Hi, the regional public works office is about to tender for a floor marking layout robot: a small wheeled machine that takes the CAD plan of a school or hospital and draws the wall and service lines full size on bare concrete. Their crews do it with tape and chalk now. We'd build 120 a year. Lines have to land within 3 mm of the drawing, out to 60 m from the tracking instrument they already own, and they want to draw as close as 25 mm to a wall. The instrument follows a 38.1 mm ball reflector of magnetic steel, which only answers over about 60 degrees, and our machine has to carry it.

One person carries it upstairs, so 20 kg at most, and 450 x 450 x 350 mm over everything that sticks out. Allow for someone snatching it up with twice its weight on the handle. It should travel at 1 m/s, climb a 10 degree ramp and stay put there with the power off. Slabs are dry but dusty, with steps to 10 mm; no IP number needed. Electrics are 24 V, with five hours on a charge at an average of 60 W. It mustn't drive into an open shaft. The emergency stop must cut the wheels even if the computer hangs, and releasing it must not start anything. The tender also says their own fitters must be able to change wearing parts with hand tools.

Price is scored heavily. I want parts and labour under €7,000, with no more than €20,000 of tooling for the whole machine. We're a machining and sheet metal shop with two assemblers, so big steel moulds are out, and anything that needs hours of fitting will hurt.

# The design

**Where the pen and the ball go**

Two lines of the brief pull against each other: 3 mm accuracy, and a line 25 mm from a wall. A pen midway between the wheels would hardly move when the heading is wrong, but on a body 380 mm wide it could come no nearer to a wall than 190 mm. So the pen goes into a corner, 177 mm to one side and 114 mm ahead of the axle, 13 mm inside the body's flank.

The ball goes over the middle of the axle. A point there can only travel the way the robot points, so its tracked path gives the heading as well as the position. The price is a lever of √(114² + 177²) = 211 mm to the pen: a quarter of a degree of heading error costs 0.9 mm. Tilt costs more. The ball's centre is 289.5 mm up, so one degree of slope shifts it 5 mm over the floor. An inertial unit under the axle's middle has to measure that tilt and the software has to take it out.

The ball answers over 60 degrees. Six fixed balls would cover the circle, but that is six reflectors to pay for, and the instrument would have to jump between them. I turn one ball instead, on a spindle in two 6801 bearings with a frameless motor directly on it. The ball's centre lies on the axis, so pan error doesn't move the measured point. The ball's inertia is about 0.4 × 0.165 × 0.019² = 2.4 × 10⁻⁵ kg m², very little for 0.1 N m.

The near tyre runs from 164 to 188 mm off centre, and the pen's line at 177 falls inside that band. The robot therefore marks tail first, with the pen behind every wheel.

**Three contacts and two motors**

Four driven wheels with rollers could move sideways, but they need four drives and some suspension to keep all of them on an uneven slab, and rollers slip on dust. Two driven wheels and a castor always stand firm and need two drives. That choice serves the price as well.

I take 16 kg, with the centre of mass estimated 52 mm behind the axle and 107 mm up; both need weighing. With the castor's contact 180 mm back, it carries 52/180 = 29%, about 45 N, and the driven wheels carry 112 N. Per wheel, at a radius of 78 mm:

- 10 degree ramp: 16 × 9.81 × sin 10° × 0.078 / 2 = 1.1 N m
- acceleration of 3 m/s²: 16 × 3 × 0.078 / 2 = 1.9 N m
- castor up a 10 mm step: 45 × tan 53° = 60 N, or 2.3 N m

A 100 W servo motor of 0.32 N m through a 20:1 planetary gearbox gives 0.32 × 20 × 0.9 = 5.76 N m, more than all three together. On clean concrete, at a friction of 0.6, the tyres slip at 112 × 0.6 × 0.078 / 2 = 2.6 N m, so the motor is stronger than the floor can use. At 3,000 rpm the wheel turns at 150 rpm, which is 1.2 m/s. A spring-applied brake of 0.1 N m on each motor holds 2 N m at the wheel with the power off.

The wheel overhangs the gearbox's bearings: 56 N × 46 / 12 = 215 N on the outer one, small for a 6003. So the gearbox carries the wheel and I need no outboard bearing. The wheels also measure distance. A 0.1 mm difference in diameter turns the robot 0.1 degree per metre. The TPU tyre is therefore moulded onto the aluminium rim, keyed by a groove 1 mm deep, and its tread is cut true to the wheel's bore, 4 mm thick.

**Ink on rough concrete**

A felt tip would drag and wear on a slab. I use a solenoid valve that throws ink from a soft needle across a 6 mm gap. The needle folds at a ridge; above 17 mm the nozzle's cone lifts the pen, which floats 18 mm on two pins in ball bushings. Spring and weight press it down with 1.3 to 2.6 N. A small stepper with a 2 mm lead screw raises the carriage 25 mm on a miniature rail. It gives 0.02 × 2π / 0.002 × 0.35 = 22 N for roughly 1.6 N of moving weight, and at that efficiency the screw holds without a brake.

The tank holds 400 ml. At 3 ml a minute that is 133 minutes of drawing, so a full day's charge needs refills. A hood on magnets comes off by hand for that.

**What carries the weight, and what only covers**

The chassis is a 6 mm aluminium base plate with four posts and a 6 mm top plate. The handle stands on the top plate and passes through the cover. A handle on the cover would hang 16 kg on glued blocks in a plastic shell. With 320 N on the handle, the top plate, taken as a beam between its posts, sees about 15,500 N mm at the handle's screws. Less two countersinks that section is 146 mm wide: 15,500 / (146 × 6² / 6) = 18 MPa, far below yield.

Injection moulds for two shells 400 mm long would swallow the tooling money. I have them thermoformed in ABS, which asks for 1 degree of draft, 8 mm radii and routed openings, and leaves a mean wall of 3 mm. The small covers are printed in nylon powder with no tooling. Plates and brackets are laser cut, with turned and milled pieces where bearings, pins or wheels need it. All of that suits our shop. Motors, gearboxes, castor, rail, valve, pump, computer and sensors are bought.

To stay inside 450 mm, the battery lies low behind the axle and a folded bridge over it carries the computer and control board. The pack is 24 V × 15 Ah = 360 Wh, against 300 Wh needed. A filter fan blows inward; air leaves by slots and the open pen slot.

No cable crosses a joint that turns without end. The valve's leads and hose hang in an arch that rolls with the lift. Apart from the heavy supply leads, each kind of lead has its own plug on the board, so a swapped lead either doesn't fit or meets the same pins. The battery's and main switch's leads still share the XT60 plug, so one of them must get another before release.

Drives, castor, pen lift, ink supply and bridge go onto the open base plate. The lower shell comes up from below, then battery and wheels, then the top plate. The harness is plugged in and the stop circuit tried before the cover goes on. For service, the ball lifts off and eight screws free the handle tray and cover. The nozzle unscrews from outside with a 6 mm spanner, and a worn battery comes out through the belly on its door.

**Against the brief**

- Size: met. 404 long over the screw heads, 403 wide over the stop button, 309 high over the ball.
- Mass: met on the estimate of 16 kg; to be weighed.
- Lift at twice its weight: met. 18 MPa in the top plate, at most 320 × 88 / 4 / (22 × 8² / 6) = 30 MPa in the handle's bar, and at most 320 × 260 / 4 / (108 × 6² / 6) = 32 MPa in the base plate beside the battery, at the drive plates' countersinks.
- 3 mm at 60 m: to be tested. It rests on heading and tilt correction. A beam through the ball's centre passes only 7.5 mm above the handle. With the tail uphill towards a level beam, the handle blocks it from a slope of atan(7.5 / 120) = 3.6 degrees, so the spindle must be made taller; the height limit leaves 41 mm.
- 25 mm from a wall: met along the wall, with 12 mm left for steering, but missed at one end of it. In an inside corner the tail meets the next wall while the pen is still 380 mm short, and with the robot turned round the pen is on the wrong side. A second pen in the other nose corner would reach it, but adds a lift and displaces the stop button and the ink pump. Does the office want it, or may its crews chalk that end? At the other end the nose's screw heads touch the wall with the pen 24 mm away, which leaves only 1 mm: the pen must sit nearer the nose.
- Speed: met on the level and uphill, 1.2 m/s; missed downhill, where the controller keeps to 0.3. From 1 m/s a stop there could take 1² / (2 × 0.14) = 3.6 m, and the line sensors would have to see that far. Will the office take 0.3 instead?
- 10 degree ramp: met on the estimated friction, with 2 N m of brake a wheel against 1.1, and 35.5 N of grip on dust against a pull of 27.3 N.
- 10 mm steps: to be tested. The castor needs 60 N; the tyres grip about 67 N on clean concrete and 45 N on dust, where it will need a run-up. The driven wheels need a friction of tan 29.3° = 0.56 at the edge, so on dust they will too. So where it stalls, the controller backs off 100 mm, which keeps the tyre short of the wet ink 114 mm from the axle, and takes the step at 0.5 m/s, reached within 0.5² / (2 × 3) = 0.042 m: of 2 J of motion the castor's blow on the edge takes about sin² 53° = 64%, which leaves 0.7 J against 0.45 J to lift the castor; the driven wheels lose sin² 29.3° = 24% and keep 1.5 J against 1.1 J. Whether the ball stays in its nest at that blow must be tried too.
- 24 V and five hours at 60 W: met with a new pack, using 83% of it; one that has aged below that must be replaced.
- Open shafts: missed on a ramp that nobody marked in the plan; otherwise to be tested. A line sensor in each end sees the floor 430 mm ahead of the castor or 480 mm ahead of the driven wheels. A stop takes 1.2² / (2 × 3) = 0.24 m plus one reading; on dust I estimate 0.38 m. Tail first down a dusty 10 degree ramp the tyres grip 35.5 N under braking and the slope pulls with 27.3 N: 8.2 / 16 = 0.51 m/s², a stop of 1.4 m. So downhill the controller keeps to 0.3 m/s: with a fifth less friction, 29.6 N of grip still leave 2.3 / 16 = 0.14 m/s², a stop of 0.32 m. It has to be that slow before the slope begins, so whoever loads the plan marks the ramps in it. A ramp that nobody marked is met at full speed, and on dust an opening in its first 1.4 m isn't safe. With that fifth less friction it is the first 1.2² / (2 × 0.14) = 5.1 m. Even on clean concrete, where 48.6 N of grip leave 21.3 / 16 = 1.33 m/s², the stop takes 0.54 m, more than the sensor sees. That stays open: the controller must slow down once the line sensor sees the floor tip away, and whether that comes in time has to be worked out. The grip on real dust must be measured. Turning on the spot swings the castor sideways, where nothing looks, so the controller maps the floor that its sensors' lines have crossed and lets no wheel off that map. The map is empty when the robot is switched on or set down elsewhere, and then lacks even the stretch short of the lines, the farther of which lies 180 + 430 = 610 mm from the axle. So the operator starts it at least 1 m from any opening: after switching on, or after a lift, which the inertial unit feels, the display asks for that and the wheels wait for the start button. Only then does the controller take the first 610 mm round the axle as seen. Nothing on the robot checks the operator's distance. Does the office accept that rule, or must sensors for the near floor be added?
- Emergency stop: a latch relay drops drive power and brakes without the computer, and only a separate reset button sets it again. To be tested. There is one stop button, on the side away from the pen, so it stays reachable when the robot works along a wall.
- Hand-tool service: met for nozzle, wheels, castor (four screws from below) and battery. The valve needs the cover off.
- Price and tooling: not costed. Formed shells, printed covers, bought drives and a single reflector serve them. Before the bid, quotes and assembly hours have to be added up against the €7,000 and €20,000.

Two weak spots remain. On the level the castor lifts at 9.81 × 52 / 107 = 4.8 m/s², so the controller keeps to 3. On a 10 degree ramp with the tail uphill it lifts at 9.81 × (52 × cos 10° − 107 × sin 10°) / 107 = 3.0 m/s², so there the controller starts tail first, and brakes nose first, at no more than 1.5. There is no skid under the nose; tipped forward, the robot lands on its shell. If the ABS doesn't survive a trial of that, a skid has to go in.

**Inside corners still open**

The model that follows has no second pen; that waits for the office's answer. If the office wants one, places for its lift, the stop button and the ink pump have to be worked out.

design.py (build123d, millimetres) builds the pieces and their assembly, and ends with product, the parts list, where each made piece names the folder of its shop programs. Its other words: bodies: what moves as one, the first standing still; joins: how the copies of a body hold; joints: a tree, each at 0 in the pose drawn; stops: copies that meet at the end of a range; couples: gears, screws, belts and cables; rolls: how it runs on the floor; springs: their two ends; cables: drawn only; order: each copy with the way it comes from, and how far; show: about six seconds of the product at work; along: threaded on before the wire is fixed; flexes: a piece that bends as the hinge; yearly: how many are made in a year; spec: the ratings, loads, sizes and flows of such a product; drives: what moves each axis; tools: tool points with their payload; unit: two parts of one bought reducer or screw. Part 1 of 3:

FILE: design.py
"""Floor layout robot: two driven wheels and a castor, an ink pen on a lift, and a reflector that turns toward the tracker."""

import functools
import math

from build123d import *


# x = 0 is the axle. The nose is the pen end; the robot marks while it runs tail first, so that no wheel crosses wet ink.

# Shells
NOSE_X, TAIL_X, HALF_W = -136, 264, 190
SKIRT_Z, DECK_Z = 36, 274
SEAM_NOSE_Z, SEAM_TAIL_Z = 166, 197
BROW = 16  # upright band between the seam and each slope
DECK_NOSE_X, DECK_TAIL_X = -79, 181
EDGE_R = 8
WALL = 3  # a mean; the rims, which form thicker, are routed to it where blocks and strips lie
DRAFT = 1  # the walls lean in from the seam
SHELL_RIM_Z, COVER_RIM_Z = 204, 164  # where the formed blanks end before trimming
ARCH_R = 86
SLOT_W, SLOT_TOP_Z, SLOT_R = 20, 110, 3
PAN_SCREWS = [(x, s * y) for x, y in ((-108, 80), (-60, 132), (100, 134), (240, 110)) for s in (-1, 1)]
SEAM_SCREWS_Y, SEAM_SCREW_UP = (-108, 108), 7
BLOCK_W, BLOCK_T, BLOCK_DOWN, BLOCK_UP = 30, 9, 14, 12
STRIP_L, STRIP_T, STRIP_DOWN, STRIP_UP, LAP_GAP = 370, 2, 9, 8, 0.2
SONAR_D, SONAR_Z, SONAR_NOSE_Y, SONAR_TAIL_Y = 18, 138, 76, 116  # M18 x 1
PANEL_Z, PANEL_W, PANEL_H, PANEL_DEEP, PANEL_R = 156, 110, 46, 16, 6
PANEL_SCREWS = [(s * 63, t * 16) for s in (-1, 1) for t in (-1, 1)]
MAIN_AT, CHARGE_AT = (37, 0), (-37, 0)
STOP_X, RESET_X, STOP_Z = 100, 160, 236  # on the far side, which faces the operator when the pen runs along a wall
STOP_D, MAIN_D, CHARGE_D = 22, 20, 16  # standard panel holes
POD_Z, POD_NOSE_Y, POD_OPENING, POD_R, POD_RIM, POD_RIM_T, POD_DEEP, POD_PLAY = 106, -70, (54, 29), 4, 5, 1.5, 22, 0.5
EDGE_SIZE, EDGE_HOLES, EDGE_SOCKET, EDGE_DIP, EDGE_SEAT = (30, 12, 10), 38, (10, 5, 6), 16, (0, 4, -12)
FAN_X, FAN_Z, FAN_W, FAN_T, FAN_HOLES = 200, 148, 60, 18, 50  # 60 mm fan; about 4 l/s through the slots keeps the inside 8 K over the air outside
VENT_Y, VENT_Z, VENT_L, VENT_W, VENT_PITCH, VENT_COUNT = 150, 120, 42, 5, 8, 6

# Hood and deck fittings
HOOD_HALF_W, HOOD_TOP_Z, HOOD_FOOT_Z, HOOD_R = 138, 266, 186, 4
HOOD_WALL = 2.5
HATCH_W, HATCH_L, HATCH_UP, HATCH_R = 130, 72, 52, 10  # opening under the hood, measured up the slope
MAGNET_D, MAGNET_T = 10, 3
HOOD_MAGNETS = [(s * 116, up) for s in (-1, 1) for up in (26, 76)]
HOOD_PEGS, PEG_D = [(s * 116, 51) for s in (-1, 1)], 6
NOTCH_UP, NOTCH_L, NOTCH_H = 60, 40, 14
TRAY_X, TRAY_L, TRAY_W, TRAY_RIM, TRAY_LIP, TRAY_R = 75, 110, 124, 4, 4, 8
TRAY_WALL = 2
TRAY_SCREWS = [(s * 25, t * 42) for s in (-1, 1) for t in (-1, 1)]
HANDLE_L, HANDLE_W, HANDLE_T, HANDLE_R = 97, 22, 8, 1.5
HANDLE_LEG, HANDLE_FOOT_T, HANDLE_CORNER, HANDLE_HOLES, HANDLE_PLAY = 4.5, 6, 4, (70, 11), 0.5  # 88 x 40 clear for the hand
GASKET_SIZE, GASKET_T, GASKET_GAP = (104, 36), 3, 2  # free and squeezed
BUTTON_X, BUTTON_Y, BUTTON_D = 143, 104, 16
DISPLAY_DOWN, DISPLAY_W, DISPLAY_H = 46, 110, 46
DISPLAY_CUT_W, DISPLAY_CUT_H, DISPLAY_CUT_R = 94, 32, 4

# Chassis
PLATE_T, SHEET_T, BEND_R = 6, 2, 2
BASE_Z = SKIRT_Z + WALL
FLOOR_Z = BASE_Z + PLATE_T
BASE_NOSE_X, BASE_TAIL_X, BASE_HALF_W, BASE_LEDGE = -126, 253, 179, 3
BASE_WINDOWS = [(0, s * 82, 56, 96) for s in (-1, 1)]
BASE_EDGE_BREAK = 0.3  # on both faces, round the outline and the windows; left out of the solid
KEY_HOLE_D = 12  # lets a key reach the lift's screws through the belly
TOP_Z, TOP_MARGIN = 222, 12
POST_D, POST_THREAD = 16, 17
POSTS = [(x, s * 70) for x in (-46, 214) for s in (-1, 1)]
HANDLE_Z = TOP_Z + PLATE_T
HANDLE_H, TRAY_FLOOR_Z = DECK_Z + HANDLE_T - HANDLE_Z, HANDLE_Z + GASKET_GAP

# Wheels; heights along the axle are measured outward from the gearbox's flange
TYRE_D, TYRE_R, RIM_D, RIM_BORE, RIM_W = 156, 2, 148, 126, 24
SPOKES, SPOKE_W, CAP_D = 5, 8, 52
SPOKE_R = 3.5  # corners of the windows
AXLE_Z = TYRE_D / 2
FLANGE_Y, WHEEL_OUT = 149, 39
WEB_T, WHEEL_SEAT_T, TYRE_KEY_W, TYRE_KEY_DEEP = 14, 7, 12, 1
WHEEL_SEAT = WHEEL_OUT - WEB_T
HUB_D, HUB_FROM, HUB_FLANGE_D, HUB_FLANGE_T, HUB_PCD, HUB_PLAY = 25, 5, 48, 7, 37, 0.03
CAP_T, CAP_SKIRT, CAP_WALL, CAP_PLAY = 4, 2.5, 2, 0.4
HUB_TO = WHEEL_OUT - CAP_T
SHAFT_D, SHAFT_L, KEY_W, KEY_L, KEY_AT, KEYWAY_TO = 14, 30, 5, 20, 18, 9.3  # DIN 6885 A
GEAR_D, GEAR_L, GEAR_ADAPTER_L, GEAR_PILOT_D, GEAR_PCD, GEAR_RATIO = 60, 60, 14, 40, 52, 20  # 60 mm planetary output face
MOTOR_W, MOTOR_L, MOTOR_FLANGE_T, MOTOR_PILOT_D, MOTOR_PCD, BRAKE_L, ENCODER_L = 40, 52, 5, 30, 46, 14, 8  # 40 mm servo flange
MOTOR_FACE = -GEAR_L - GEAR_ADAPTER_L
CLAMP_SCREW, SUN_END = (6.9, 1.8, -66), -70.5
CHEEK_R, CHEEK_T, CHEEK_POCKET = 92, 10, 6  # the drive plate behind each wheel
CHEEK_SCREWS_X, CHEEK_DOWELS_X, CHEEK_THREAD, GEAR_HEAD_D, GEAR_HEAD_DEEP = (-66, -26, 26, 66), (-46, 46), 11.5, 9.5, 5.5
LINER_T, LINER_W = 2.5, 25
LINER_SCREWS, LINER_LUG = [(-80, -27), (80, -27), (0, 82.5)], 11
WELL_Y = FLANGE_Y + CHEEK_T

# Castor
CASTOR_X, CASTOR_H, CASTOR_TRAIL, CASTOR_D, CASTOR_PLATE, CASTOR_HOLES, CASTOR_PLATE_T = 200, 70, 20, 50, 58, 46, 3
RISER_D, RISER_BORE, RISER_TOP_T, RISER_FLANGE_D, RISER_FLANGE_T, RISER_PCD = 96, 90, 7, 113, 10, 104

# Pen lift; y is measured inward from the lead screw
PEN_X, LIFT_Y, PEN_OFF = -114, -150, -27
HOLDER_W, HOLDER_LOW_Z, HOLDER_TOP_Z, HOLDER_NOSE = 16, 31, 69, 17
PEN_NUT_D, PEN_NUT_H, PEN_NUT_EDGE, NEEDLE_D, NEEDLE_GAP, NOZZLE_Z = 15, 9, 0.8, 1.6, 6, 17
VALVE_D, VALVE_THREAD, VALVE_PITCH, VALVE_TOP_Z = 10, 8, 0.75, 87
VALVE_NOSE_Z, NOZZLE_FLATS, NOZZLE_THREAD, NEEDLE_BEND = HOLDER_LOW_Z - PEN_NUT_H - 1, 6, 5, 70
STROKE, FLOAT, BUMPER_T, LEAD = 25, 18, 2, 2  # tipped on its nose, the robot lands on its shell with 3 of the float left
CARRIAGE_W, JAW_END, JAW_BACK, CARRIAGE_BACK, JAW_R = 24, -16, 20, 27, 3.5
CARRIAGE_Z = FLOOR_Z + BUMPER_T
LOW_JAW_Z, HIGH_JAW_Z, JAW_TOP_Z, CARRIAGE_TOP_Z = 52, 96, 102, 108
PIN_D, PIN_OFF, PIN_PLAY, PIN_THREAD, HOLDER_TAIL, HOLDER_R, TAIL_R = 4, 11, 0.02, 11, 17, 2.5, 1.5
PIN_L, PIN_SCREW_Z = JAW_TOP_Z - CARRIAGE_Z, (HIGH_JAW_Z + JAW_TOP_Z) / 2
BUSH_D, BUSH_L, BUSH_PRESS = 8, 23, 0.04  # LM4LUU
SPRING_D, SPRING_WIRE, SPRING_COILS, SPRING_FREE, SPRING_POCKET, SPRING_Z = 10, 0.6, 18, 45, 10.8, 60  # with the pen's weight 1.3 to 2.6 N
LEAD_D, LEAD_L, NUT_D, NUT_L, NUT_HOLES = 5, 48, 8, 9, 16
RAIL_Y, RAIL_Z, RAIL_L, RAIL_PITCH = 37, 53, 55, 20  # MGN9
BLOCK_Z, BLOCK_HOLES, BLOCK_THREAD = 68, (15, 10), 3  # MGN9C; washers keep its screws 0.5 off the floor of these threads
UPRIGHT_X0, UPRIGHT_X1, UPRIGHT_T, UPRIGHT_SCREWS_X, UPRIGHT_DOWEL_X = -12, 28, 10, (-4, 20), 8
MOUNT_SCREWS_X, UPRIGHT_THREAD = (-6, 12.5), 8.5
UPRIGHT_TOP_Z = CARRIAGE_TOP_Z + STROKE + BUMPER_T
UPRIGHT_Y = RAIL_Y + UPRIGHT_T / 2
MOUNT_T, STEPPER_W, STEPPER_L, STEPPER_HOLES, STEPPER_PILOT = 5, 28, 32, 23, 22  # NEMA 11
FLAG_T, FLAG_TIP, FLAG_Z, FLAG_SCREWS_Z, FLAG_THREAD = 1, 32, (76, 92), (80, 88), 6
HOME_X, HOME_Z, HOME_HOLES = CARRIAGE_W / 2 + FLAG_T / 2, 114, 19

# Ink supply
TANK_X, TANK_SIZE, TANK_NECK_H = -104, (44, 80, 135), 22
INK_WALL_X = TANK_X + TANK_SIZE[0] / 2
INK_WALL_Y, INK_WALL_H, INK_FOOT = (-36, 128), 105, 22
TANK_SCREWS = [(s * 24, z) for s in (-1, 1) for z in (28, 92)]
PUMP_Y, PUMP_Z, PUMP_SCREWS = 104, 42, [(104, 28), (104, 56)]
BARB_D, HOSE_D = 3, 4  # hose 4 x 2.5
INK_FOOT_SCREWS = [(14, y) for y in (-24, 46, 116)]

# Target
BALL_D, BALL_Z = 38.1, 289.5
COLLAR_D, COLLAR_T, COLLAR_FLATS, COLLAR_TOP_Z, DECK_HOLE_D = 26, 4.5, 24, DECK_Z, 30
NEST_ANGLE, NEST_GAP = 120, 0.1  # the cone that the ball lies in, and the gap over its magnet
NEST_APEX_Z = BALL_Z - BALL_D / 2 / math.sin(math.radians(NEST_ANGLE / 2))
NEST_D = 2 * (COLLAR_TOP_Z - NEST_APEX_Z) * math.tan(math.radians(NEST_ANGLE / 2))
NEST_MAGNET_Z = BALL_Z - BALL_D / 2 - NEST_GAP - MAGNET_T
PAN_D, PAN_FLANGE_D, PAN_FLANGE_T, PAN_PCD, PAN_TOP_Z = 44, 60, 5, 52, 266
PAN_BEARING, PAN_SPACER_L, PAN_LIP_D, PAN_LIP_T = (12, 21, 5), 17, 18.5, 1.5  # 6801
PAN_INNER_D, PAN_OUTER_BORE, PAN_CAP_T, PAN_CAP_PCD, PAN_CAP_THREAD = 14.8, 18, 3, 32, 7
STATOR_D, STATOR_STACK, STATOR_WINDING, ROTOR_HUB = 38, 8, 3, 6
PAN_PLAY, SPACER_PLAY = 0.06, 0.1
PAN_GASKET_T = 3  # squeezed to 2 under the deck
PAN_LOW_Z = TOP_Z - PAN_FLANGE_T
PAN_LIP_Z = PAN_TOP_Z - 2 * PAN_BEARING[2] - PAN_SPACER_L
STACK_TOP_Z = PAN_LIP_Z - ROTOR_HUB
PAN_NUT_Z = STACK_TOP_Z - STATOR_STACK
SPINDLE_END_Z, PAN_MAGNET = 217.5, (6, 3)
ANGLE_BOARD, ANGLE_HOLES, ANGLE_SPACER, ANGLE_PLUG = (22, 60), 52, 2, (0, -13)
BALL_HEADING, BALL_TILT = 185, 10

# Battery and electronics
BATTERY_X, BATTERY_SIZE = 92, (90, 170, 74)
OUTLET_SIZE, OUTLET_TOP, TONGUE_SIZE, TONGUE_Y = (30, 10, 14), 52, (22, 6, 10), 91  # heights from the pack's underside
DOCK_SIZE, DOCK_HOLES, DOCK_SCREW_Z, DOCK_THREAD = (50, 22, 24), 36, 117, 8
BAY_SIZE, DOOR_SIZE, DOOR_R, DOOR_GAP, DOOR_HOLES = (100, 194), (110, 224), 6, 1, (80, 208)
PAD_T, PAD_SQUEEZE, PAD_SIZE, PAD_Y, BATTERY_PLAY, BATTERY_RIM = 8, 2, (60, 24), 69, 1, 22
BATTERY_Z = BASE_Z + SHEET_T + PAD_T - PAD_SQUEEZE
BATTERY_SCREWS = [(s * 34, t * 46) for s in (-1, 1) for t in (-1, 1)]
BRIDGE_X, BRIDGE_L, BRIDGE_HALF_W, BRIDGE_FOOT = 122, 160, 110, 18
BRIDGE_TOP_Z = BATTERY_Z + BATTERY_SIZE[2] + PAD_T - PAD_SQUEEZE + SHEET_T
BRIDGE_SCREWS = [(s * 66, t * 121) for s in (-1, 1) for t in (-1, 1)]
COMPUTER_Y, COMPUTER_SIZE = -52, (128, 88, 40)
COMPUTER_SCREWS = [(s * 70, t * 30) for s in (-1, 1) for t in (-1, 1)]
BOARD_Y, BOARD_SIZE, BOARD_T, STANDOFF_L = 50, (150, 100), 1.6, 10
BOARD_HOLES = [(x, s * 45) for x in (-70, 0, 70) for s in (-1, 1)]
BOARD_Z = BRIDGE_TOP_Z - SHEET_T + STANDOFF_L
DRIVER_X, DRIVER_Y, DRIVER_SIZE, DRIVER_HOLES = 158, 156, (86, 30, 66), 100
IMU_HOLES, RESISTOR_AT, RESISTOR_SIZE, RESISTOR_HOLES = 46, (234, 150), (14, 28, 14), [(s * 10, s * 9) for s in (-1, 1)]
RADIO_X, RADIO_HOLES = 168, 64
COMPUTER_SOCKETS, DRIVER_SOCKETS = (-42, -14, 14, 42), (-30, -10, 10, 30)
FUSE_AT, FUSE_PEG_D = (36, 30), 2.4
POWER_PLUGS = {"battery": (60, 30), "main switch": (13, 30), "near drive": (-58, 30), "far drive": (-46, 30)}
PLUGS = {**POWER_PLUGS, "stepper": (-69, -32), "home": (-69, -20), "valve": (-69, -10), "pump": (-69, -1), "near brake": (-69, 7), "far brake": (-69, 15),
         "sonar 1": (-58, -44), "sonar 2": (-48, -44), "inertial": (-37, -44), "angle": (-24, -44), "gimbal": (-11, -44),
         "computer": (11, -44), "near bus": (23, -44), "far bus": (32, -44), "start": (43, -44), "pause": (51, -44), "display": (56, -33), "fan": (56, -24),
         "sonar 3": (69, -33), "sonar 4": (69, -23), "edge 1": (69, -13), "edge 2": (69, -3), "stop": (69, 7), "reset": (69, 16), "resistor": (-38, 12)}

PITCH = {2.5: 0.45, 3: 0.5, 4: 0.7, 5: 0.8, 6: 1}
CLEAR = {2.5: 2.9, 3: 3.4, 4: 4.5, 5: 5.5, 6: 6.6}
UP, DOWN = (Align.CENTER, Align.CENTER, Align.MIN), (Align.CENTER, Align.CENTER, Align.MAX)
LEAN = math.tan(math.radians(DRAFT))
SIDES = (-1, 1)  # near, far

SEAM = Plane((NOSE_X, 0, SEAM_NOSE_Z), x_dir=(TAIL_X - NOSE_X, 0, SEAM_TAIL_Z - SEAM_NOSE_Z), z_dir=(SEAM_NOSE_Z - SEAM_TAIL_Z, 0, TAIL_X - NOSE_X))
NOSE_BROW, TAIL_BROW = (NOSE_X + BROW * LEAN, SEAM_NOSE_Z + BROW), (TAIL_X - BROW * LEAN, SEAM_TAIL_Z + BROW)
NOSE_SLOPE = Plane((NOSE_BROW[0], 0, NOSE_BROW[1]), x_dir=(0, -1, 0), z_dir=(NOSE_BROW[1] - DECK_Z, 0, DECK_NOSE_X - NOSE_BROW[0]))
TAIL_SLOPE = Plane((DECK_TAIL_X, 0, DECK_Z), x_dir=(0, 1, 0), z_dir=(DECK_Z - TAIL_BROW[1], 0, TAIL_BROW[0] - DECK_TAIL_X))


def end_wall(end, z, y=0):
    """The outer face of the lower shell's nose (-1) or tail (1), with its origin at that height."""
    x, seam_z = (NOSE_X, SEAM_NOSE_Z) if end < 0 else (TAIL_X, SEAM_TAIL_Z)
    return Plane((x - end * (seam_z - z) * LEAN, y, z), x_dir=(0, end, 0), z_dir=(end, 0, -LEAN))


def flank(side, way):
    """The outer face of the near (-1) or far (1) side, below (-1) or above (1) the seam."""
    return Plane((NOSE_X, side * HALF_W, SEAM_NOSE_Z), x_dir=SEAM.x_dir, z_dir=Vector(0, side, 0) + SEAM.z_dir * way * LEAN)


def far_side(way, x, z):
    """The far side's outer face below (-1) or above (1) the seam, upright, with its origin at that place."""
    out = flank(1, way).z_dir
    return Plane((x, HALF_W - Vector(x - NOSE_X, 0, z - SEAM_NOSE_Z).dot(out) / out.Y, z), x_dir=(-out.Y, out.X, 0), z_dir=out)


def seam_point(end, y):
    """On the seam at the nose (-1) or tail (1), looking outward."""
    return Plane((NOSE_X, y, SEAM_NOSE_Z) if end < 0 else (TAIL_X, y, SEAM_TAIL_Z), x_dir=(0, end, 0), z_dir=(end, 0, 0))


def axle(side):
    """The face that a gearbox is screwed to, looking outward."""
    return Plane((0, side * FLANGE_Y, AXLE_Z), x_dir=(-side, 0, 0), z_dir=(0, side, 0))


def circle_of(pcd, count, start=0):
    return [(pcd / 2 * math.cos(a := math.radians(start + 360 * k / count)), pcd / 2 * math.sin(a)) for k in range(count)]


def grid_of(across, along):
    return [(s * across / 2, t * along / 2) for s in SIDES for t in SIDES]


def moved(points, x=0, y=0):
    return [(u + x, v + y) for u, v in points]


def facing(origin, way):
    return Plane(origin, z_dir=way).location


SONARS = [end_wall(end, SONAR_Z, s * y) for end, y in ((-1, SONAR_NOSE_Y), (1, SONAR_TAIL_Y)) for s in SIDES]
SEAM_POINTS = [seam_point(end, y) for end in SIDES for y in SEAM_SCREWS_Y]
PANEL = end_wall(1, PANEL_Z)
STOP, RESET = far_side(1, STOP_X, STOP_Z), far_side(1, RESET_X, STOP_Z)
FAN, VENT = far_side(-1, FAN_X, FAN_Z), end_wall(-1, VENT_Z, VENT_Y)
FAN_SCREWS = grid_of(FAN_HOLES, FAN_HOLES)
PODS = [end_wall(1, POD_Z), end_wall(-1, POD_Z, POD_NOSE_Y)]
POD_SEAT, EDGE_SCREWS = Pos(EDGE_SEAT) * Rot(EDGE_DIP, 0, 0), [(s * EDGE_HOLES / 2, 0) for s in SIDES]
DOCK_SCREWS = [(BATTERY_X + s * DOCK_HOLES / 2, BRIDGE_HALF_W, DOCK_SCREW_Z) for s in SIDES]
BUTTONS = [(BUTTON_X, s * BUTTON_Y) for s in SIDES]
HANDLE_SCREWS = moved(grid_of(*HANDLE_HOLES), TRAY_X)
RAIL_SCREWS_Z = [RAIL_Z + RAIL_L / 2 + k * RAIL_PITCH for k in (-1, 0, 1)]
HOME_SCREWS_X = [HOME_X + s * HOME_HOLES / 2 for s in SIDES]
PINS = [(0, s * PIN_OFF) for s in SIDES]
NUT_SCREWS = [(s * NUT_HOLES / 2, 0) for s in SIDES]

# Holes of the base plate and the top plate
CHEEK_SCREWS = [(x, s * (FLANGE_Y + CHEEK_T / 2)) for s in SIDES for x in CHEEK_SCREWS_X]
CHEEK_DOWELS = [(x, s * (FLANGE_Y + CHEEK_T / 2)) for s in SIDES for x in CHEEK_DOWELS_X]
RISER_SCREWS = moved(circle_of(RISER_PCD, 4, 45), CASTOR_X)
UPRIGHT_SCREWS = [(PEN_X + x, LIFT_Y + UPRIGHT_Y) for x in UPRIGHT_SCREWS_X]
UPRIGHT_DOWEL = (PEN_X + UPRIGHT_DOWEL_X, LIFT_Y + UPRIGHT_Y)
DRIVER_SCREWS = [(DRIVER_X + t * DRIVER_HOLES / 2, s * DRIVER_Y) for s in SIDES for t in SIDES]
IMU_SCREWS = [(s * IMU_HOLES / 2, 0) for s in SIDES]
RESISTOR_SCREWS = moved(RESISTOR_HOLES, *RESISTOR_AT)
DOOR_SCREWS = moved(grid_of(*DOOR_HOLES), BATTERY_X)
FOOT_SCREWS = moved(BRIDGE_SCREWS, BRIDGE_X) + moved(INK_FOOT_SCREWS, INK_WALL_X) + DRIVER_SCREWS
RADIO_SCREWS = [(RADIO_X, s * RADIO_HOLES / 2) for s in SIDES]
BASE_TAPPED = {4: PAN_SCREWS + FOOT_SCREWS + DOOR_SCREWS, 3: IMU_SCREWS + RESISTOR_SCREWS}
BASE_SUNK = {6: POSTS, 5: CHEEK_SCREWS, 4: RISER_SCREWS + UPRIGHT_SCREWS}
BASE_DOWELS = CHEEK_DOWELS + [UPRIGHT_DOWEL]
WASHER, SMALL_WASHER = (4.3, 9, 0.8), (3.2, 7, 0.5)  # ISO 7089 M4 and M3
DOWEL_D, DOWEL_L, DOWEL_DEEP, DOWEL_PLAY, DOWEL_PRESS = 4, 12, 9, 0.02, 0.03
DOWEL_SLOT = 5  # a drive plate's second dowel only sets its direction
TOP_TAPPED = {4: moved(TRAY_SCREWS, TRAY_X), 3: circle_of(PAN_PCD, 4, 45) + RADIO_SCREWS}

# Cable saddles: the piece that each sticks on, the middle of its eye, the way it faces, and the way the cables run
SADDLE_EYE, SADDLE_UP = 10, 7.5
MOTOR_EYE, PEN_EYE, INK_EYE = (56, FLANGE_Y - SADDLE_UP, 140), (-62, SADDLE_UP - FLANGE_Y, 134), (INK_WALL_X + SHEET_T + SADDLE_UP, 50, 108)
PACK_EYE, CHARGE_EYE = [(170, y, BRIDGE_TOP_Z - SHEET_T - SADDLE_UP) for y in (97, 30)]
DECK_EYE = (160, 60, TOP_Z - SADDLE_UP)
sided = lambda point, side: (point[0], side * point[1], point[2])
SADDLES = [*[(f"Drive plate-{k}", sided(MOTOR_EYE, s), (0, -s, 0), (1, 0, 0)) for k, s in enumerate(SIDES, 1)],
           ("Drive plate-1", PEN_EYE, (0, 1, 0), (0, 0, 1)), ("Ink bracket-1", INK_EYE, (1, 0, 0), (0, 1, 0)),
           ("Bridge-1", PACK_EYE, (0, 0, -1), (1, 0, 0)), ("Bridge-1", CHARGE_EYE, (0, 0, -1), (0, 1, 0)),
           *[("Top plate-1", sided(DECK_EYE, s), (0, 0, -1), (0, 1, 0)) for s in SIDES]]


def half_section(*points):
    """The outline (radius, height) of a round piece, to revolve about z."""
    with BuildSketch(Plane.XZ) as sketch:
        Polygon(*points, align=None)
    return sketch.sketch


def bore(d, depth):
    Cylinder(d / 2, depth, align=DOWN, mode=Mode.SUBTRACT)


def tapped(size, depth):
    """A blind thread, with its core drilled three pitches deeper."""
    bore(size, depth)
    bore(size - PITCH[size], depth + 3 * PITCH[size])


def sunk(size, depth):
    """A hole for an ISO 10642 head."""
    bore(CLEAR[size], depth)
    Cone(size / 2, 1.12 * size, 0.62 * size, align=DOWN, mode=Mode.SUBTRACT)


# ---------------------------------------------------------------- shells and covers

@functools.cache
def formed_body(way):
    """The outside of the lower shell (-1) or the upper cover (1) as it leaves the forming tool."""
    rim_z = COVER_RIM_Z if way > 0 else SHELL_RIM_Z
    nose = lambda z: (NOSE_X + way * (z - SEAM_NOSE_Z) * LEAN, z)
    tail = lambda z: (TAIL_X - way * (z - SEAM_TAIL_Z) * LEAN, z)
    cover = [tail(rim_z), TAIL_BROW, (DECK_TAIL_X, DECK_Z), (DECK_NOSE_X, DECK_Z), NOSE_BROW, nose(rim_z)]
    tub = [nose(rim_z), nose(SKIRT_Z), tail(SKIRT_Z), tail(rim_z)]
    with BuildPart() as body:
        with BuildSketch(Plane.XZ):
            Polygon(*(cover if way > 0 else tub), align=None)
        extrude(amount=HALF_W + EDGE_R, both=True)
        for side in SIDES:
            split(bisect_by=flank(side, way), keep=Keep.BOTTOM)
        rim = body.faces().filter_by(Axis.Z).sort_by(Axis.Z)[0 if way > 0 else -1]
        fillet([edge for edge in body.edges() if edge not in rim.edges()], EDGE_R)
    return body.part


def arch(radius, foot):
    """A round top about the origin on two straight legs, which end at y = foot."""
    with BuildSketch() as sketch:
        with BuildLine():
            RadiusArc((-radius, 0), (radius, 0), radius)
            Polyline((radius, 0), (radius, foot), (-radius, foot), (-radius, 0))
        make_face()
    return sketch.sketch


def belly_notches():
    """Where the wheel arches and the pen slot run on into the belly; the arches leave the drives' screws free."""
    with BuildSketch() as notches:
        for x, y, width in (*[(0, s * (FLANGE_Y - BASE_LEDGE), 2 * ARCH_R) for s in SIDES], (PEN_X, LIFT_Y + JAW_END, SLOT_W)):
            depth = HALF_W + SLOT_R - abs(y)
            with Locations((x, y + math.copysign(depth / 2, y))):
                RectangleRounded(width, depth, SLOT_R)
    return notches.sketch


def door_opening():
    with BuildSketch() as opening:
        with Locations((BATTERY_X, 0)):
            RectangleRounded(*(size + 2 * DOOR_GAP for size in DOOR_SIZE), DOOR_R + DOOR_GAP)
    return opening.sketch


def vent_slots():
    with BuildSketch() as slots:
        with GridLocations(0, VENT_PITCH, 1, VENT_COUNT):
            SlotOverall(VENT_L, VENT_W)
    return slots.sketch


def make_lower_shell():
    with BuildPart() as shell:
        add(formed_body(-1))
        offset(amount=-WALL, openings=shell.faces().filter_by(Axis.Z).sort_by(Axis.Z)[-1])
        split(bisect_by=SEAM, keep=Keep.BOTTOM)
        with BuildSketch(*[axle(side).offset(BASE_HALF_W - FLANGE_Y) for side in SIDES]):
            add(arch(ARCH_R, -AXLE_Z))
        with BuildSketch(Plane.XZ.offset(BASE_HALF_W)):
            with Locations((PEN_X, SLOT_TOP_Z / 2)):
                RectangleRounded(SLOT_W, SLOT_TOP_Z, SLOT_R)
        extrude(amount=HALF_W - BASE_HALF_W, mode=Mode.SUBTRACT)
        extrude(belly_notches(), amount=SKIRT_Z + EDGE_R, dir=(0, 0, 1), mode=Mode.SUBTRACT)
        # Openings in the belly, the end walls and the far side
        with BuildSketch(Plane.XY.offset(SKIRT_Z)):
            with Locations((CASTOR_X, 0)):
                Circle(RISER_D / 2)
            add(door_opening())
            with Locations(*UPRIGHT_SCREWS):
                Circle(KEY_HOLE_D / 2)
            with Locations(*PAN_SCREWS):
                Circle(CLEAR[5] / 2)
        extrude(amount=WALL, mode=Mode.SUBTRACT)
        with BuildSketch(*SONARS):
            Circle(SONAR_D / 2 + 0.25)
        with BuildSketch(PANEL):
            RectangleRounded(PANEL_W, PANEL_H, PANEL_R)
            with Locations(*PANEL_SCREWS):
                Circle(CLEAR[3] / 2)
        with BuildSketch(*PODS):
            RectangleRounded(*POD_OPENING, POD_R)
        with BuildSketch(FAN, VENT):
            add(vent_slots())
        with BuildSketch(FAN):
            with Locations(*FAN_SCREWS):
                Circle(CLEAR[4] / 2)
        extrude(amount=WALL + 1, both=True, mode=Mode.SUBTRACT)
    return shell.part


def make_upper_cover():
    with BuildPart() as cover:
        add(formed_body(1))
        offset(amount=-WALL, openings=cover.faces().filter_by(Axis.Z).sort_by(Axis.Z)[0])
        split(bisect_by=SEAM, keep=Keep.TOP)
        with BuildSketch(Plane.XY.offset(DECK_Z)):
            Circle(DECK_HOLE_D / 2)
            with Locations((TRAY_X, 0)):
                RectangleRounded(TRAY_L - 2 * TRAY_LIP + 1, TRAY_W - 2 * TRAY_LIP + 1, TRAY_R - TRAY_LIP + 0.5)
            with Locations(*BUTTONS):
                Circle(BUTTON_D / 2 + 0.25)
        with BuildSketch(TAIL_SLOPE):
            with Locations((0, -DISPLAY_DOWN)):
                RectangleRounded(DISPLAY_CUT_W, DISPLAY_CUT_H, DISPLAY_CUT_R)
        # Ink hatch, seats of the hood's magnets and pegs, holes of the stop and reset buttons, and screw holes
        with BuildSketch(NOSE_SLOPE):
            with Locations((0, HATCH_UP)):
                RectangleRounded(HATCH_W, HATCH_L, HATCH_R)
            with Locations(*HOOD_MAGNETS):
                Circle(MAGNET_D / 2 + 0.1)
            with Locations(*HOOD_PEGS):
                Circle(PEG_D / 2 + 0.25)
        with BuildSketch(STOP):
            Circle(STOP_D / 2 + 0.25)
        with BuildSketch(RESET):
            Circle(BUTTON_D / 2 + 0.25)
        with BuildSketch(*SEAM_POINTS):
            with Locations((0, SEAM_SCREW_UP)):
                Circle(CLEAR[4] / 2)
        extrude(amount=WALL + 1, both=True, mode=Mode.SUBTRACT)
    return cover.part


def make_hood():
    """Lifts off its magnets for filling the ink tank."""
    with BuildPart() as envelope:
        with Locations((NOSE_X, 0, HOOD_FOOT_Z)):
            Box(DECK_NOSE_X - NOSE_X, 2 * HOOD_HALF_W, HOOD_TOP_Z - HOOD_FOOT_Z, align=(Align.MIN, Align.CENTER, Align.MIN))
        fillet([e for e in envelope.edges() if e.center().Z > HOOD_FOOT_Z and e.center().X < DECK_NOSE_X], HOOD_R)
    with BuildPart() as hood:
        add(envelope.part)
        offset(amount=-HOOD_WALL, openings=hood.faces().sort_by(Axis.X)[-1])
        # Bosses for magnets and pegs
        with BuildSketch(NOSE_SLOPE):
            with Locations(*HOOD_MAGNETS):
                Circle(MAGNET_D / 2 + HOOD_WALL)
            with Locations(HOOD_PEGS[0], HOOD_PEGS[1]):
                Rectangle(PEG_D, HOOD_MAGNETS[1][1] - HOOD_MAGNETS[0][1])
        extrude(amount=HATCH_L)
        add(envelope.part, mode=Mode.INTERSECT)
        split(bisect_by=NOSE_SLOPE, keep=Keep.TOP)
        with Locations(NOSE_SLOPE):
            with Locations(*HOOD_MAGNETS):
                Cylinder(MAGNET_D / 2 + 0.1, MAGNET_T, align=UP, mode=Mode.SUBTRACT)
            with Locations(*HOOD_PEGS):
                Cylinder(PEG_D / 2 - 0.1, WALL, align=DOWN)
            with Locations(*[(x, y, -WALL) for x, y in HOOD_PEGS]):
                Cone(PEG_D / 2 - 1.1, PEG_D / 2 - 0.1, 2, align=DOWN)
        # Notch in the far end, by which two fingers peel it off
        with BuildSketch(Plane(NOSE_SLOPE.from_local_coords((-HOOD_HALF_W, NOTCH_UP)), x_dir=NOSE_SLOPE.y_dir, z_dir=(0, -1, 0))):
            RectangleRounded(NOTCH_L, 2 * NOTCH_H, NOTCH_H - HOOD_R)
        extrude(amount=HOOD_WALL, mode=Mode.SUBTRACT)
    return hood.part


def make_handle_tray():
    """The finger well under the handle; its origin is on the deck."""
    inner, depth = (TRAY_L - 2 * TRAY_LIP, TRAY_W - 2 * TRAY_LIP), DECK_Z - TRAY_FLOOR_Z
    with BuildPart() as tray:
        with BuildSketch():
            RectangleRounded(TRAY_L, TRAY_W, TRAY_R)
        extrude(amount=TRAY_RIM)
        with BuildSketch():
            RectangleRounded(*inner, TRAY_R - TRAY_LIP)
        extrude(amount=-depth)
        with BuildSketch(Plane.XY.offset(TRAY_RIM)):
            RectangleRounded(inner[0] - 2 * TRAY_WALL, inner[1] - 2 * TRAY_WALL, TRAY_R - TRAY_LIP - 1)
        extrude(amount=TRAY_WALL - depth - TRAY_RIM, mode=Mode.SUBTRACT)
        fillet(tray.faces().sort_by(Axis.Z)[-1].edges(), 1.5)
        # Feet on the top plate, and the opening that passes over the handle
        with Locations(*[(x, y, -depth) for x, y in TRAY_SCREWS]):
            Cylinder(5.5, GASKET_GAP, align=DOWN)
            Hole(CLEAR[4] / 2)
        with Locations((0, 0, -depth)):
            Box(HANDLE_L + 2 * HANDLE_PLAY, HANDLE_W + 2 * HANDLE_PLAY, TRAY_WALL, align=UP, mode=Mode.SUBTRACT)
    return tray.part


def make_handle():
    """A closed loop, screwed to the top plate from below; its origin is under its foot."""
    with BuildPart() as handle:
        with BuildSketch(Plane.XZ):
            RectangleRounded(HANDLE_L, HANDLE_H, HANDLE_CORNER, align=(Align.CENTER, Align.MIN))
            with Locations((0, HANDLE_FOOT_T)):
                RectangleRounded(HANDLE_L - 2 * HANDLE_LEG, HANDLE_H - HANDLE_FOOT_T - HANDLE_T, HANDLE_CORNER, align=(Align.CENTER, Align.MIN), mode=Mode.SUBTRACT)
        extrude(amount=HANDLE_W / 2, both=True)
        fillet([e for f in handle.faces().filter_by(Axis.Y) for e in f.edges()], HANDLE_R)
        with Locations(*under(grid_of(*HANDLE_HOLES), 0)):
            bore(4, HANDLE_FOOT_T)
    return handle.part


def post(d, length):
    """A bar with an M6 thread in each end."""
    with BuildPart() as bar:
        Cylinder(d / 2, length, align=UP)
        chamfer(bar.edges().filter_by(GeomType.CIRCLE), 0.5)
        with Locations(facing((0, 0, length), (0, 0, 1)), facing((0, 0, 0), (0, 0, -1))):
            tapped(6, POST_THREAD)
    return bar.part


def make_handle_gasket():
    """Keeps water that stands in the handle's well off the electronics."""
    with BuildPart() as gasket:
        with BuildSketch():
            RectangleRounded(*GASKET_SIZE, 3)
            Rectangle(HANDLE_L, HANDLE_W, mode=Mode.SUBTRACT)
        extrude(amount=GASKET_T)
    return gasket.part


def make_tail_panel():
    """A sunk switch panel behind the tail's opening; its origin is on the shell's inner face."""
    with BuildPart() as panel:
        with BuildSketch():
            RectangleRounded(PANEL_W + 26, PANEL_H + 12, PANEL_R)
        extrude(amount=-2)
        with BuildSketch():
            RectangleRounded(PANEL_W + 2 * WALL - 1, PANEL_H + 2 * WALL - 1, PANEL_R + WALL - 0.5)
        extrude(amount=-PANEL_DEEP)
        with Locations(*PANEL_SCREWS):
            Cylinder(4.5, 11, align=DOWN)
            bore(4, 9)
        with BuildSketch():
            RectangleRounded(PANEL_W, PANEL_H, PANEL_R)
        extrude(amount=WALL - PANEL_DEEP, mode=Mode.SUBTRACT)
        for at, d in ((MAIN_AT, MAIN_D), (CHARGE_AT, CHARGE_D)):
            with Locations(at):
                Hole(d / 2 + 0.2)
    return panel.part


def make_edge_pod():
    """Glued into an end wall by its rim; aims an edge sensor at the floor ahead. Its origin is on the wall's outer face."""
    with BuildPart() as pod:
        with BuildSketch():
            RectangleRounded(*(size + 2 * POD_RIM for size in POD_OPENING), POD_R + POD_RIM)
        extrude(amount=POD_RIM_T)
        with BuildSketch():
            RectangleRounded(*(size - 2 * POD_PLAY for size in POD_OPENING), POD_R - POD_PLAY)
        extrude(amount=-POD_DEEP)
        chamfer(pod.faces().sort_by(Axis.Z)[0].edges(), 1)
        with BuildSketch(Plane(POD_SEAT)):
            RectangleRounded(EDGE_HOLES + 10, EDGE_SIZE[1] + 2, 2)
        extrude(amount=POD_DEEP, mode=Mode.SUBTRACT)
        with Locations(POD_SEAT):
            Box(EDGE_SOCKET[0] + 2, EDGE_SOCKET[1] + 2, POD_DEEP, align=DOWN, mode=Mode.SUBTRACT)
            with Locations(*EDGE_SCREWS):
                bore(2.2, POD_DEEP)
    return pod.part


def make_seam_block():
    """Glued into the lower shell; carries a screw of the upper cover. Its origin is on the seam."""
    with BuildPart() as block:
        with Locations((0, -BLOCK_DOWN, 0)):
            Box(BLOCK_W, BLOCK_DOWN + BLOCK_UP, BLOCK_T, align=(Align.CENTER, Align.MIN, Align.MAX))
        chamfer(block.faces().sort_by(Axis.Y)[-1].edges(), 1)
        with Locations((0, SEAM_SCREW_UP)):
            bore(5, 7.5)
    return block.part


def make_lap_strip():
    """Backs the seam along each side and guides the cover on."""
    with BuildPart() as strip:
        with BuildSketch():
            with Locations((0, (STRIP_UP - STRIP_DOWN) / 2)):
                RectangleRounded(STRIP_L, STRIP_UP + STRIP_DOWN, 4)
        extrude(amount=STRIP_T)
    return strip.part


def make_wheel_liner():
    """Closes the wheel well between the drive plate and the shell."""
    foot = FLOOR_Z - AXLE_Z
    with BuildPart() as liner:
        with BuildSketch():
            add(arch(ARCH_R + LINER_T + 0.5, foot))
            add(arch(ARCH_R + 0.5, foot), mode=Mode.SUBTRACT)
        extrude(amount=LINER_W)
        with BuildSketch():
            for x, y in LINER_SCREWS:
                with Locations((x + math.copysign(2, x) if x else 0, y)):
                    RectangleRounded(LINER_LUG + 3, LINER_LUG, 3)
        extrude(amount=LINER_T)
        with Locations(*LINER_SCREWS):
            Hole(CLEAR[3] / 2)
    return liner.part


# ---------------------------------------------------------------- chassis

def make_base_plate():
    with BuildPart() as plate:
        with BuildSketch() as outline:
            with Locations(((BASE_NOSE_X + BASE_TAIL_X) / 2, 0)):
                Rectangle(BASE_TAIL_X - BASE_NOSE_X, 2 * BASE_HALF_W)
            with Locations(*[(0, s * BASE_HALF_W) for s in SIDES]):
                Rectangle(2 * ARCH_R, 2 * (BASE_HALF_W - WELL_Y - BASE_LEDGE), mode=Mode.SUBTRACT)
            with Locations((PEN_X + SLOT_W / 2, LIFT_Y + JAW_END)):
                Rectangle(2 * SLOT_W, 2 * SLOT_W, align=Align.MAX, mode=Mode.SUBTRACT)
            fillet(outline.vertices(), 3)
            for x, y, length, width in BASE_WINDOWS:
                with Locations((x, y)):
                    RectangleRounded(length, width, 10, mode=Mode.SUBTRACT)
            with Locations((BATTERY_X, 0)):
                RectangleRounded(*BAY_SIZE, DOOR_R, mode=Mode.SUBTRACT)
            with Locations((CASTOR_X, 0)):
                Circle(RISER_BORE / 2, mode=Mode.SUBTRACT)
        extrude(amount=PLATE_T)
        for size, points in BASE_TAPPED.items():
            with Locations(*points):
                Hole(size / 2)
        for size, points in BASE_SUNK.items():
            with Locations(*[facing((x, y, 0), (0, 0, -1)) for x, y in points]):
                sunk(size, PLATE_T)
        with Locations(*BASE_DOWELS):
            Hole((DOWEL_D - DOWEL_PRESS) / 2)
    return plate.part


def make_top_plate():
    (x0, y0), (x1, y1) = POSTS[0], POSTS[-1]
    with BuildPart() as plate:
        with BuildSketch():
            with Locations(((x0 + x1) / 2, 0)):
                RectangleRounded(x1 - x0 + 2 * TOP_MARGIN, y1 - y0 + 2 * TOP_MARGIN, TOP_MARGIN)
            Circle((PAN_D + PAN_PLAY) / 2, mode=Mode.SUBTRACT)
        extrude(amount=PLATE_T)
        for size, points in TOP_TAPPED.items():
            with Locations(*points):
                Hole(size / 2)
        with Locations(*at(POSTS, PLATE_T)):
            sunk(6, PLATE_T)
        with Locations(*under(HANDLE_SCREWS, 0)):
            sunk(4, PLATE_T)
    return plate.part


def make_frame_post():
    return post(POST_D, TOP_Z - FLOOR_Z)


def cheek_pockets():
    """Lightening pockets on the inner side of a drive plate, between three ribs."""
    with BuildSketch() as pockets:
        add(arch(CHEEK_R - 17, FLOOR_Z - AXLE_Z + 20))
        Circle(GEAR_D / 2 + 6, mode=Mode.SUBTRACT)
        with PolarLocations(0, 3, 45, 135):
            Rectangle(2 * CHEEK_R, 6, align=(Align.MIN, Align.CENTER), mode=Mode.SUBTRACT)
        fillet([v for v in pockets.vertices() if abs(v.Y) > 1], 5.5)
    return pockets.sketch


def make_drive_plate():
    """Carries a gearbox and closes the wheel well; its origin is on the axle, on the inner face."""
    foot = FLOOR_Z - AXLE_Z
    with BuildPart() as plate:
        extrude(arch(CHEEK_R, foot), amount=CHEEK_T, dir=(0, 0, 1))
        extrude(cheek_pockets(), amount=CHEEK_POCKET, dir=(0, 0, 1), mode=Mode.SUBTRACT)
        Hole(GEAR_PILOT_D / 2)
        with Locations(*[(x, y, CHEEK_T) for x, y in circle_of(GEAR_PCD, 4, 45)]):
            bore(CLEAR[5], CHEEK_T)
            bore(GEAR_HEAD_D, GEAR_HEAD_DEEP)
        with Locations(*LINER_SCREWS):
            Hole(1.5)
        with Locations(*[facing((x, foot, CHEEK_T / 2), (0, -1, 0)) for x in CHEEK_SCREWS_X]):
            tapped(5, CHEEK_THREAD)
        with Locations(facing((CHEEK_DOWELS_X[0], foot, CHEEK_T / 2), (0, -1, 0))):
            bore(DOWEL_D + DOWEL_PLAY, DOWEL_DEEP)
        with BuildSketch(Plane.XZ.offset(-foot)):
            with Locations((CHEEK_DOWELS_X[1], CHEEK_T / 2)):
                SlotOverall(DOWEL_SLOT, DOWEL_D + DOWEL_PLAY)
        extrude(amount=-DOWEL_DEEP, mode=Mode.SUBTRACT)
    return plate.part


def make_castor_riser():
    """A closed cup over the base plate's opening, in which the castor swivels."""
    room = CASTOR_H - FLOOR_Z
    with BuildPart() as riser:
        Cylinder(RISER_D / 2, room + RISER_TOP_T, align=UP)
        chamfer(riser.edges().filter_by(GeomType.CIRCLE).sort_by(Axis.Z)[-1], 3)
        Cylinder(RISER_FLANGE_D / 2, RISER_FLANGE_T, align=UP)
        Cylinder(RISER_BORE / 2, room, align=UP, mode=Mode.SUBTRACT)
        with Locations(*grid_of(CASTOR_HOLES, CASTOR_HOLES)):
            Hole(2.5)
        with Locations(*moved(RISER_SCREWS, -CASTOR_X)):
            Hole(2)
    return riser.part


def folded(*points):
    """The section of bent sheet whose middle runs through these corners."""
    with BuildSketch() as section:
        with BuildLine() as middle:
            FilletPolyline(*points, radius=BEND_R + SHEET_T / 2)
        trace(middle.line, line_width=SHEET_T)
    return section.sketch.clean()


def make_battery_tray():
    half_x, half_y = (size / 2 + BATTERY_PLAY + SHEET_T / 2 for size in BATTERY_SIZE[:2])
    channel = lambda half: folded((-half, BATTERY_RIM), (-half, SHEET_T / 2), (half, SHEET_T / 2), (half, BATTERY_RIM))
    with BuildPart() as tray:
        extrude(Plane.XZ * channel(half_x), amount=half_y - 10, both=True)
        extrude(Plane.YZ * channel(half_y), amount=half_x - 10, both=True)
        with Locations(*BATTERY_SCREWS):
            Hole(5.4 / 2)  # clinch nuts M4
    return tray.part


def make_battery_door():
    """Flush with the belly; a worn pack comes out on it, downward, and so draws its plug from the dock."""
    with BuildPart() as door:
        with BuildSketch():
            RectangleRounded(*DOOR_SIZE, DOOR_R)
            with GridLocations(*DOOR_HOLES, 2, 2):
                Circle(CLEAR[4] / 2, mode=Mode.SUBTRACT)
        extrude(amount=WALL)
        with Locations(*[facing((x, y, 0), (0, 0, -1)) for x, y in BATTERY_SCREWS]):
            sunk(4, WALL)
    return door.part


def make_battery_pad():
    with BuildPart() as pad:
        with BuildSketch():
            RectangleRounded(*PAD_SIZE, 5)
        extrude(amount=PAD_T)
    return pad.part


def make_bridge():
    """Holds the battery down by two pads near its legs, and carries the computer and the control board."""
    leg, top, foot = BRIDGE_HALF_W - SHEET_T / 2, BRIDGE_TOP_Z - FLOOR_Z - SHEET_T / 2, BRIDGE_HALF_W + BRIDGE_FOOT
    with BuildPart() as bridge:
        hat = folded((-foot, SHEET_T / 2), (-leg, SHEET_T / 2), (-leg, top), (leg, top), (leg, SHEET_T / 2), (foot, SHEET_T / 2))
        extrude(Plane.YZ * hat, amount=BRIDGE_L / 2, both=True)
        with BuildSketch(Plane.XZ):
            with Locations(*[(s * BRIDGE_L / 4.5, top / 2) for s in SIDES]):
                RectangleRounded(52, 46, 10)
        extrude(amount=foot, both=True, mode=Mode.SUBTRACT)
        with Locations(*BRIDGE_SCREWS):
            Hole(CLEAR[5] / 2)
        with Locations(*moved(COMPUTER_SCREWS, 0, COMPUTER_Y)):
            Hole(5.4 / 2)  # clinch nuts M4
        with Locations(*moved(BOARD_HOLES, 0, BOARD_Y)):
            Hole(4.2 / 2)  # clinch standoffs M3
        with Locations(*[facing((x - BRIDGE_X, y, z - FLOOR_Z), (0, 1, 0)) for x, y, z in DOCK_SCREWS]):
            bore(CLEAR[3], SHEET_T)
    return bridge.part


def make_ink_bracket():
    """An angle that carries the ink tank and the pump; its origin is at the foot of the face that they lie on."""
    y0, y1 = INK_WALL_Y
    with BuildPart() as bracket:
        angle = folded((SHEET_T / 2, INK_WALL_H), (SHEET_T / 2, SHEET_T / 2), (INK_FOOT, SHEET_T / 2))
        extrude(Plane.XZ.offset(-y0) * angle, amount=y1 - y0, dir=(0, 1, 0))
        chamfer(bracket.edges().filter_by(Axis.X).group_by(Axis.Z)[-1], 8)
        with Locations(*INK_FOOT_SCREWS):
            Hole(CLEAR[4] / 2)
        for size, points in ((4, TANK_SCREWS), (3, PUMP_SCREWS)):
            with Locations(*[facing((SHEET_T, y, z), (1, 0, 0)) for y, z in points]):
                bore(CLEAR[size], SHEET_T)
    return bracket.part


# ---------------------------------------------------------------- wheels; the origin of each piece is on the gearbox's flange

def wheel_windows():
    """They run in under the cap as far as the hub's flange, so that the spokes end blunt at the cap's recess."""
    with BuildSketch() as windows:
        Circle(RIM_BORE / 2)
        Circle(HUB_FLANGE_D / 2, mode=Mode.SUBTRACT)
        with PolarLocations(0, SPOKES):
            Rectangle(RIM_D, SPOKE_W, align=(Align.MIN, Align.CENTER), mode=Mode.SUBTRACT)
        fillet(windows.vertices(), SPOKE_R)
    return windows.sketch

def tyre_seat():
    """The rim's outside from its inner to its outer edge, with the groove that keys the tyre."""
    r, middle = RIM_D / 2, WHEEL_OUT - RIM_W / 2
    low, high = middle - TYRE_KEY_W / 2, middle + TYRE_KEY_W / 2
    return [(r, WHEEL_OUT - RIM_W), (r, low), (r - TYRE_KEY_DEEP, low), (r - TYRE_KEY_DEEP, high), (r, high), (r, WHEEL_OUT)]


def make_wheel():
    r, boss = HUB_D / 2, WHEEL_SEAT + WHEEL_SEAT_T
    with BuildPart() as wheel:
        revolve(half_section((r + 0.5, WHEEL_SEAT), (RIM_BORE / 2, WHEEL_SEAT), (RIM_BORE / 2, WHEEL_OUT - RIM_W), *tyre_seat(),
                             (CAP_D / 2, WHEEL_OUT), (CAP_D / 2, boss + 0.4), (CAP_D / 2 - 0.4, boss), (r, boss), (r, WHEEL_SEAT + 0.5)), Axis.Z)
        extrude(wheel_windows(), amount=WHEEL_OUT, dir=(0, 0, 1), mode=Mode.SUBTRACT)
        with Locations(*circle_of(HUB_PCD, SPOKES)):
            Hole(CLEAR[4] / 2)
    return wheel.part


def make_tyre():
    with BuildPart() as tyre:
        revolve(half_section((TYRE_D / 2, WHEEL_OUT - RIM_W), (TYRE_D / 2, WHEEL_OUT), *tyre_seat()[::-1]), Axis.Z)
        fillet(tyre.edges().filter_by(GeomType.CIRCLE).group_by(SortBy.RADIUS)[-1], TYRE_R)
    return tyre.part


def make_hub():
    r, pilot, back = HUB_D / 2, (HUB_D - HUB_PLAY) / 2, WHEEL_SEAT - HUB_FLANGE_T
    with BuildPart() as hub:
        revolve(half_section((SHAFT_D / 2 + 0.5, HUB_FROM), (r - 0.5, HUB_FROM), (r, HUB_FROM + 0.5), (r, back), (HUB_FLANGE_D / 2, back), (HUB_FLANGE_D / 2, WHEEL_SEAT),
                             (pilot, WHEEL_SEAT), (pilot, HUB_TO - 1), (pilot - 1, HUB_TO), (SHAFT_D / 2, HUB_TO), (SHAFT_D / 2, HUB_FROM + 0.5)), Axis.Z)
        Box(KEYWAY_TO, KEY_W, HUB_TO, align=(Align.MIN, Align.CENTER, Align.MIN), mode=Mode.SUBTRACT)
        with Locations(*circle_of(HUB_PCD, SPOKES)):
            Hole(2)
    return hub.part


def make_hub_cap():
    """Hides the wheel's screws, and presses the hub onto the shaft's shoulder. The key carries the torque; the end screw is set with thread locker."""
    r, low = (CAP_D - CAP_PLAY) / 2, HUB_TO - CAP_SKIRT
    with BuildPart() as cap:
        revolve(half_section((0, HUB_TO), (r - CAP_WALL, HUB_TO), (r - CAP_WALL, low), (r, low), (r, WHEEL_OUT - 1), (r - 1, WHEEL_OUT), (0, WHEEL_OUT)), Axis.Z)
        with Locations((0, 0, WHEEL_OUT)):
            sunk(5, CAP_T)
    return cap.part


# Bought drive parts

def make_gearbox_case():
    with BuildPart() as case:
        revolve(half_section((14, 3), (GEAR_PILOT_D / 2 - 0.5, 3), (GEAR_PILOT_D / 2 - 0.01, 2.5), (GEAR_PILOT_D / 2 - 0.01, 0), (GEAR_D / 2, 0), (GEAR_D / 2, -GEAR_L),
                             (11, -GEAR_L), (11, -56), (25, -56), (25, -26), (15.5, -26), (15.5, -24), (17.5, -24), (17.5, -2), (14, -2)), Axis.Z)
        with BuildSketch(Plane.XY.offset(-GEAR_L)):
            RectangleRounded(MOTOR_W + 4, MOTOR_W + 4, 4)
            Circle(11, mode=Mode.SUBTRACT)
        extrude(amount=-GEAR_ADAPTER_L)
        with Locations(*circle_of(GEAR_PCD, 4, 45)):
            bore(5, 10)
        with Locations(facing((0, 0, MOTOR_FACE), (0, 0, -1))):
            bore(MOTOR_PILOT_D, 3)
            with Locations(*circle_of(MOTOR_PCD, 4, 45)):
                bore(4, 10)
        with Locations(facing(CLAMP_SCREW, (0, 1, 0))):
            Cylinder(3, MOTOR_W, align=UP, mode=Mode.SUBTRACT)  # way in for the clamp screw
    return case.part


def make_gearbox_output():
    """Output shaft with its planet carrier."""
    r = SHAFT_D / 2 - 0.01
    with BuildPart() as shaft:
        revolve(half_section((0, SHAFT_L), (r - 0.5, SHAFT_L), (r, SHAFT_L - 0.5), (r, HUB_FROM), (8.5, HUB_FROM), (8.5, -24), (11, -24), (11, -27), (23, -27), (23, -54),
                             (6, -54), (6, -40), (0, -40)), Axis.Z)
        with Locations((0, 0, SHAFT_L)):
            bore(5, 13)
        with BuildSketch(Plane.YZ.offset(SHAFT_D / 2 - 3)):
            with Locations((0, KEY_AT)):
                SlotOverall(KEY_L, KEY_W, rotation=90)
        extrude(amount=KEY_W, mode=Mode.SUBTRACT)
    return shaft.part


def make_gearbox_sun():
    """Sun pinion with the clamp hub that takes the motor's shaft."""
    with BuildPart() as sun:
        revolve(half_section((0, -41), (5.5, -41), (5.5, -57), (10.9, -57), (10.9, SUN_END), (4, SUN_END), (4, -48), (0, -48)), Axis.Z)
        with Locations((0, 0, SUN_END)):
            Box(12, 0.8, 11, align=(Align.MIN, Align.CENTER, Align.MIN), mode=Mode.SUBTRACT)
        with Locations(facing(CLAMP_SCREW, (0, 1, 0))):
            Cylinder(2.85, 10, align=UP, mode=Mode.SUBTRACT)
            bore(CLEAR[3], CLAMP_SCREW[1])
            bore(3, 12)
    return sun.part


def ring(inside, outside, height, edge=0.0):
    with BuildPart() as piece:
        Cylinder(outside / 2, height, align=UP)
        Hole(inside / 2)
        if edge:
            chamfer(piece.edges().filter_by(GeomType.CIRCLE), edge)
    return piece.part


def make_output_seal():
    """Shaft seal 17 x 28 x 4, in its free sizes."""
    return ring(15.8, 28.3, 4)


def bearing_rings(inside, outside, width):
    """Inner and outer ring of a ball bearing."""
    between = inside + 0.32 * (outside - inside)
    return ring(inside, between, width, 0.3), ring(between + 0.1, outside, width, 0.3)


def motor_section():
    with BuildSketch() as section:
        RectangleRounded(MOTOR_W, MOTOR_W, 3)
        with PolarLocations(MOTOR_PCD / 2 + 2, 4, 45):
            SlotOverall(12, 8, mode=Mode.SUBTRACT)
    return section.sketch


def make_motor_stator():
    with BuildPart() as stator:
        extrude(motor_section(), amount=MOTOR_L, dir=(0, 0, -1))
        with BuildSketch():
            RectangleRounded(MOTOR_W, MOTOR_W, 3)
            with Locations(*circle_of(MOTOR_PCD, 4, 45)):
                Circle(CLEAR[4] / 2, mode=Mode.SUBTRACT)
        extrude(amount=-MOTOR_FLANGE_T)
        Cylinder(MOTOR_PILOT_D / 2 - 0.01, 2.5, align=UP)
        with Locations((0, MOTOR_W / 2, -40)):
            Box(16, 8, 12, align=(Align.CENTER, Align.MIN, Align.CENTER))  # power socket
        Hole(4.025)
        with Locations((0, 0, -10)):
            bore(19, 34)
    return stator.part


def make_motor_rotor():
    """Shaft, magnet drum, brake disc and code disc."""
    lining, code = -MOTOR_L - 2, -MOTOR_L - BRAKE_L - 2
    with BuildPart() as rotor:
        revolve(half_section((0, 25), (3.5, 25), (4, 24.5), (4, -10.1), (9, -10.1), (9, -43.9), (4, -43.9), (4, lining), (13, lining), (13, lining - 2), (4, lining - 2),
                             (4, code), (13, code), (13, code - 1), (0, code - 1)), Axis.Z)
    return rotor.part


def make_motor_brake():
    """Springs clamp the rotor's disc whenever the coil is dead; drawn released."""
    with BuildPart() as brake:
        extrude(motor_section(), amount=BRAKE_L, dir=(0, 0, -1))
        Hole(4.5)
        with Locations((0, 0, -1.9)):
            bore(27, 2.2)
        with Locations((0, MOTOR_W / 2, -BRAKE_L / 2)):
            Box(8, 6, 8, align=(Align.CENTER, Align.MIN, Align.CENTER))  # socket
    return brake.part


def make_motor_encoder():
    with BuildPart() as encoder:
        extrude(motor_section(), amount=ENCODER_L, dir=(0, 0, -1))
        bore(28, 5)
        with Locations((0, MOTOR_W / 2, -ENCODER_L / 2)):
            Box(14, 7, 6, align=(Align.CENTER, Align.MIN, Align.CENTER))  # signal socket
    return encoder.part


def make_key():
    with BuildPart() as key:
        with BuildSketch(Plane.YZ):
            SlotOverall(KEY_L, KEY_W, rotation=90)
        extrude(amount=KEY_W)
    return key.part
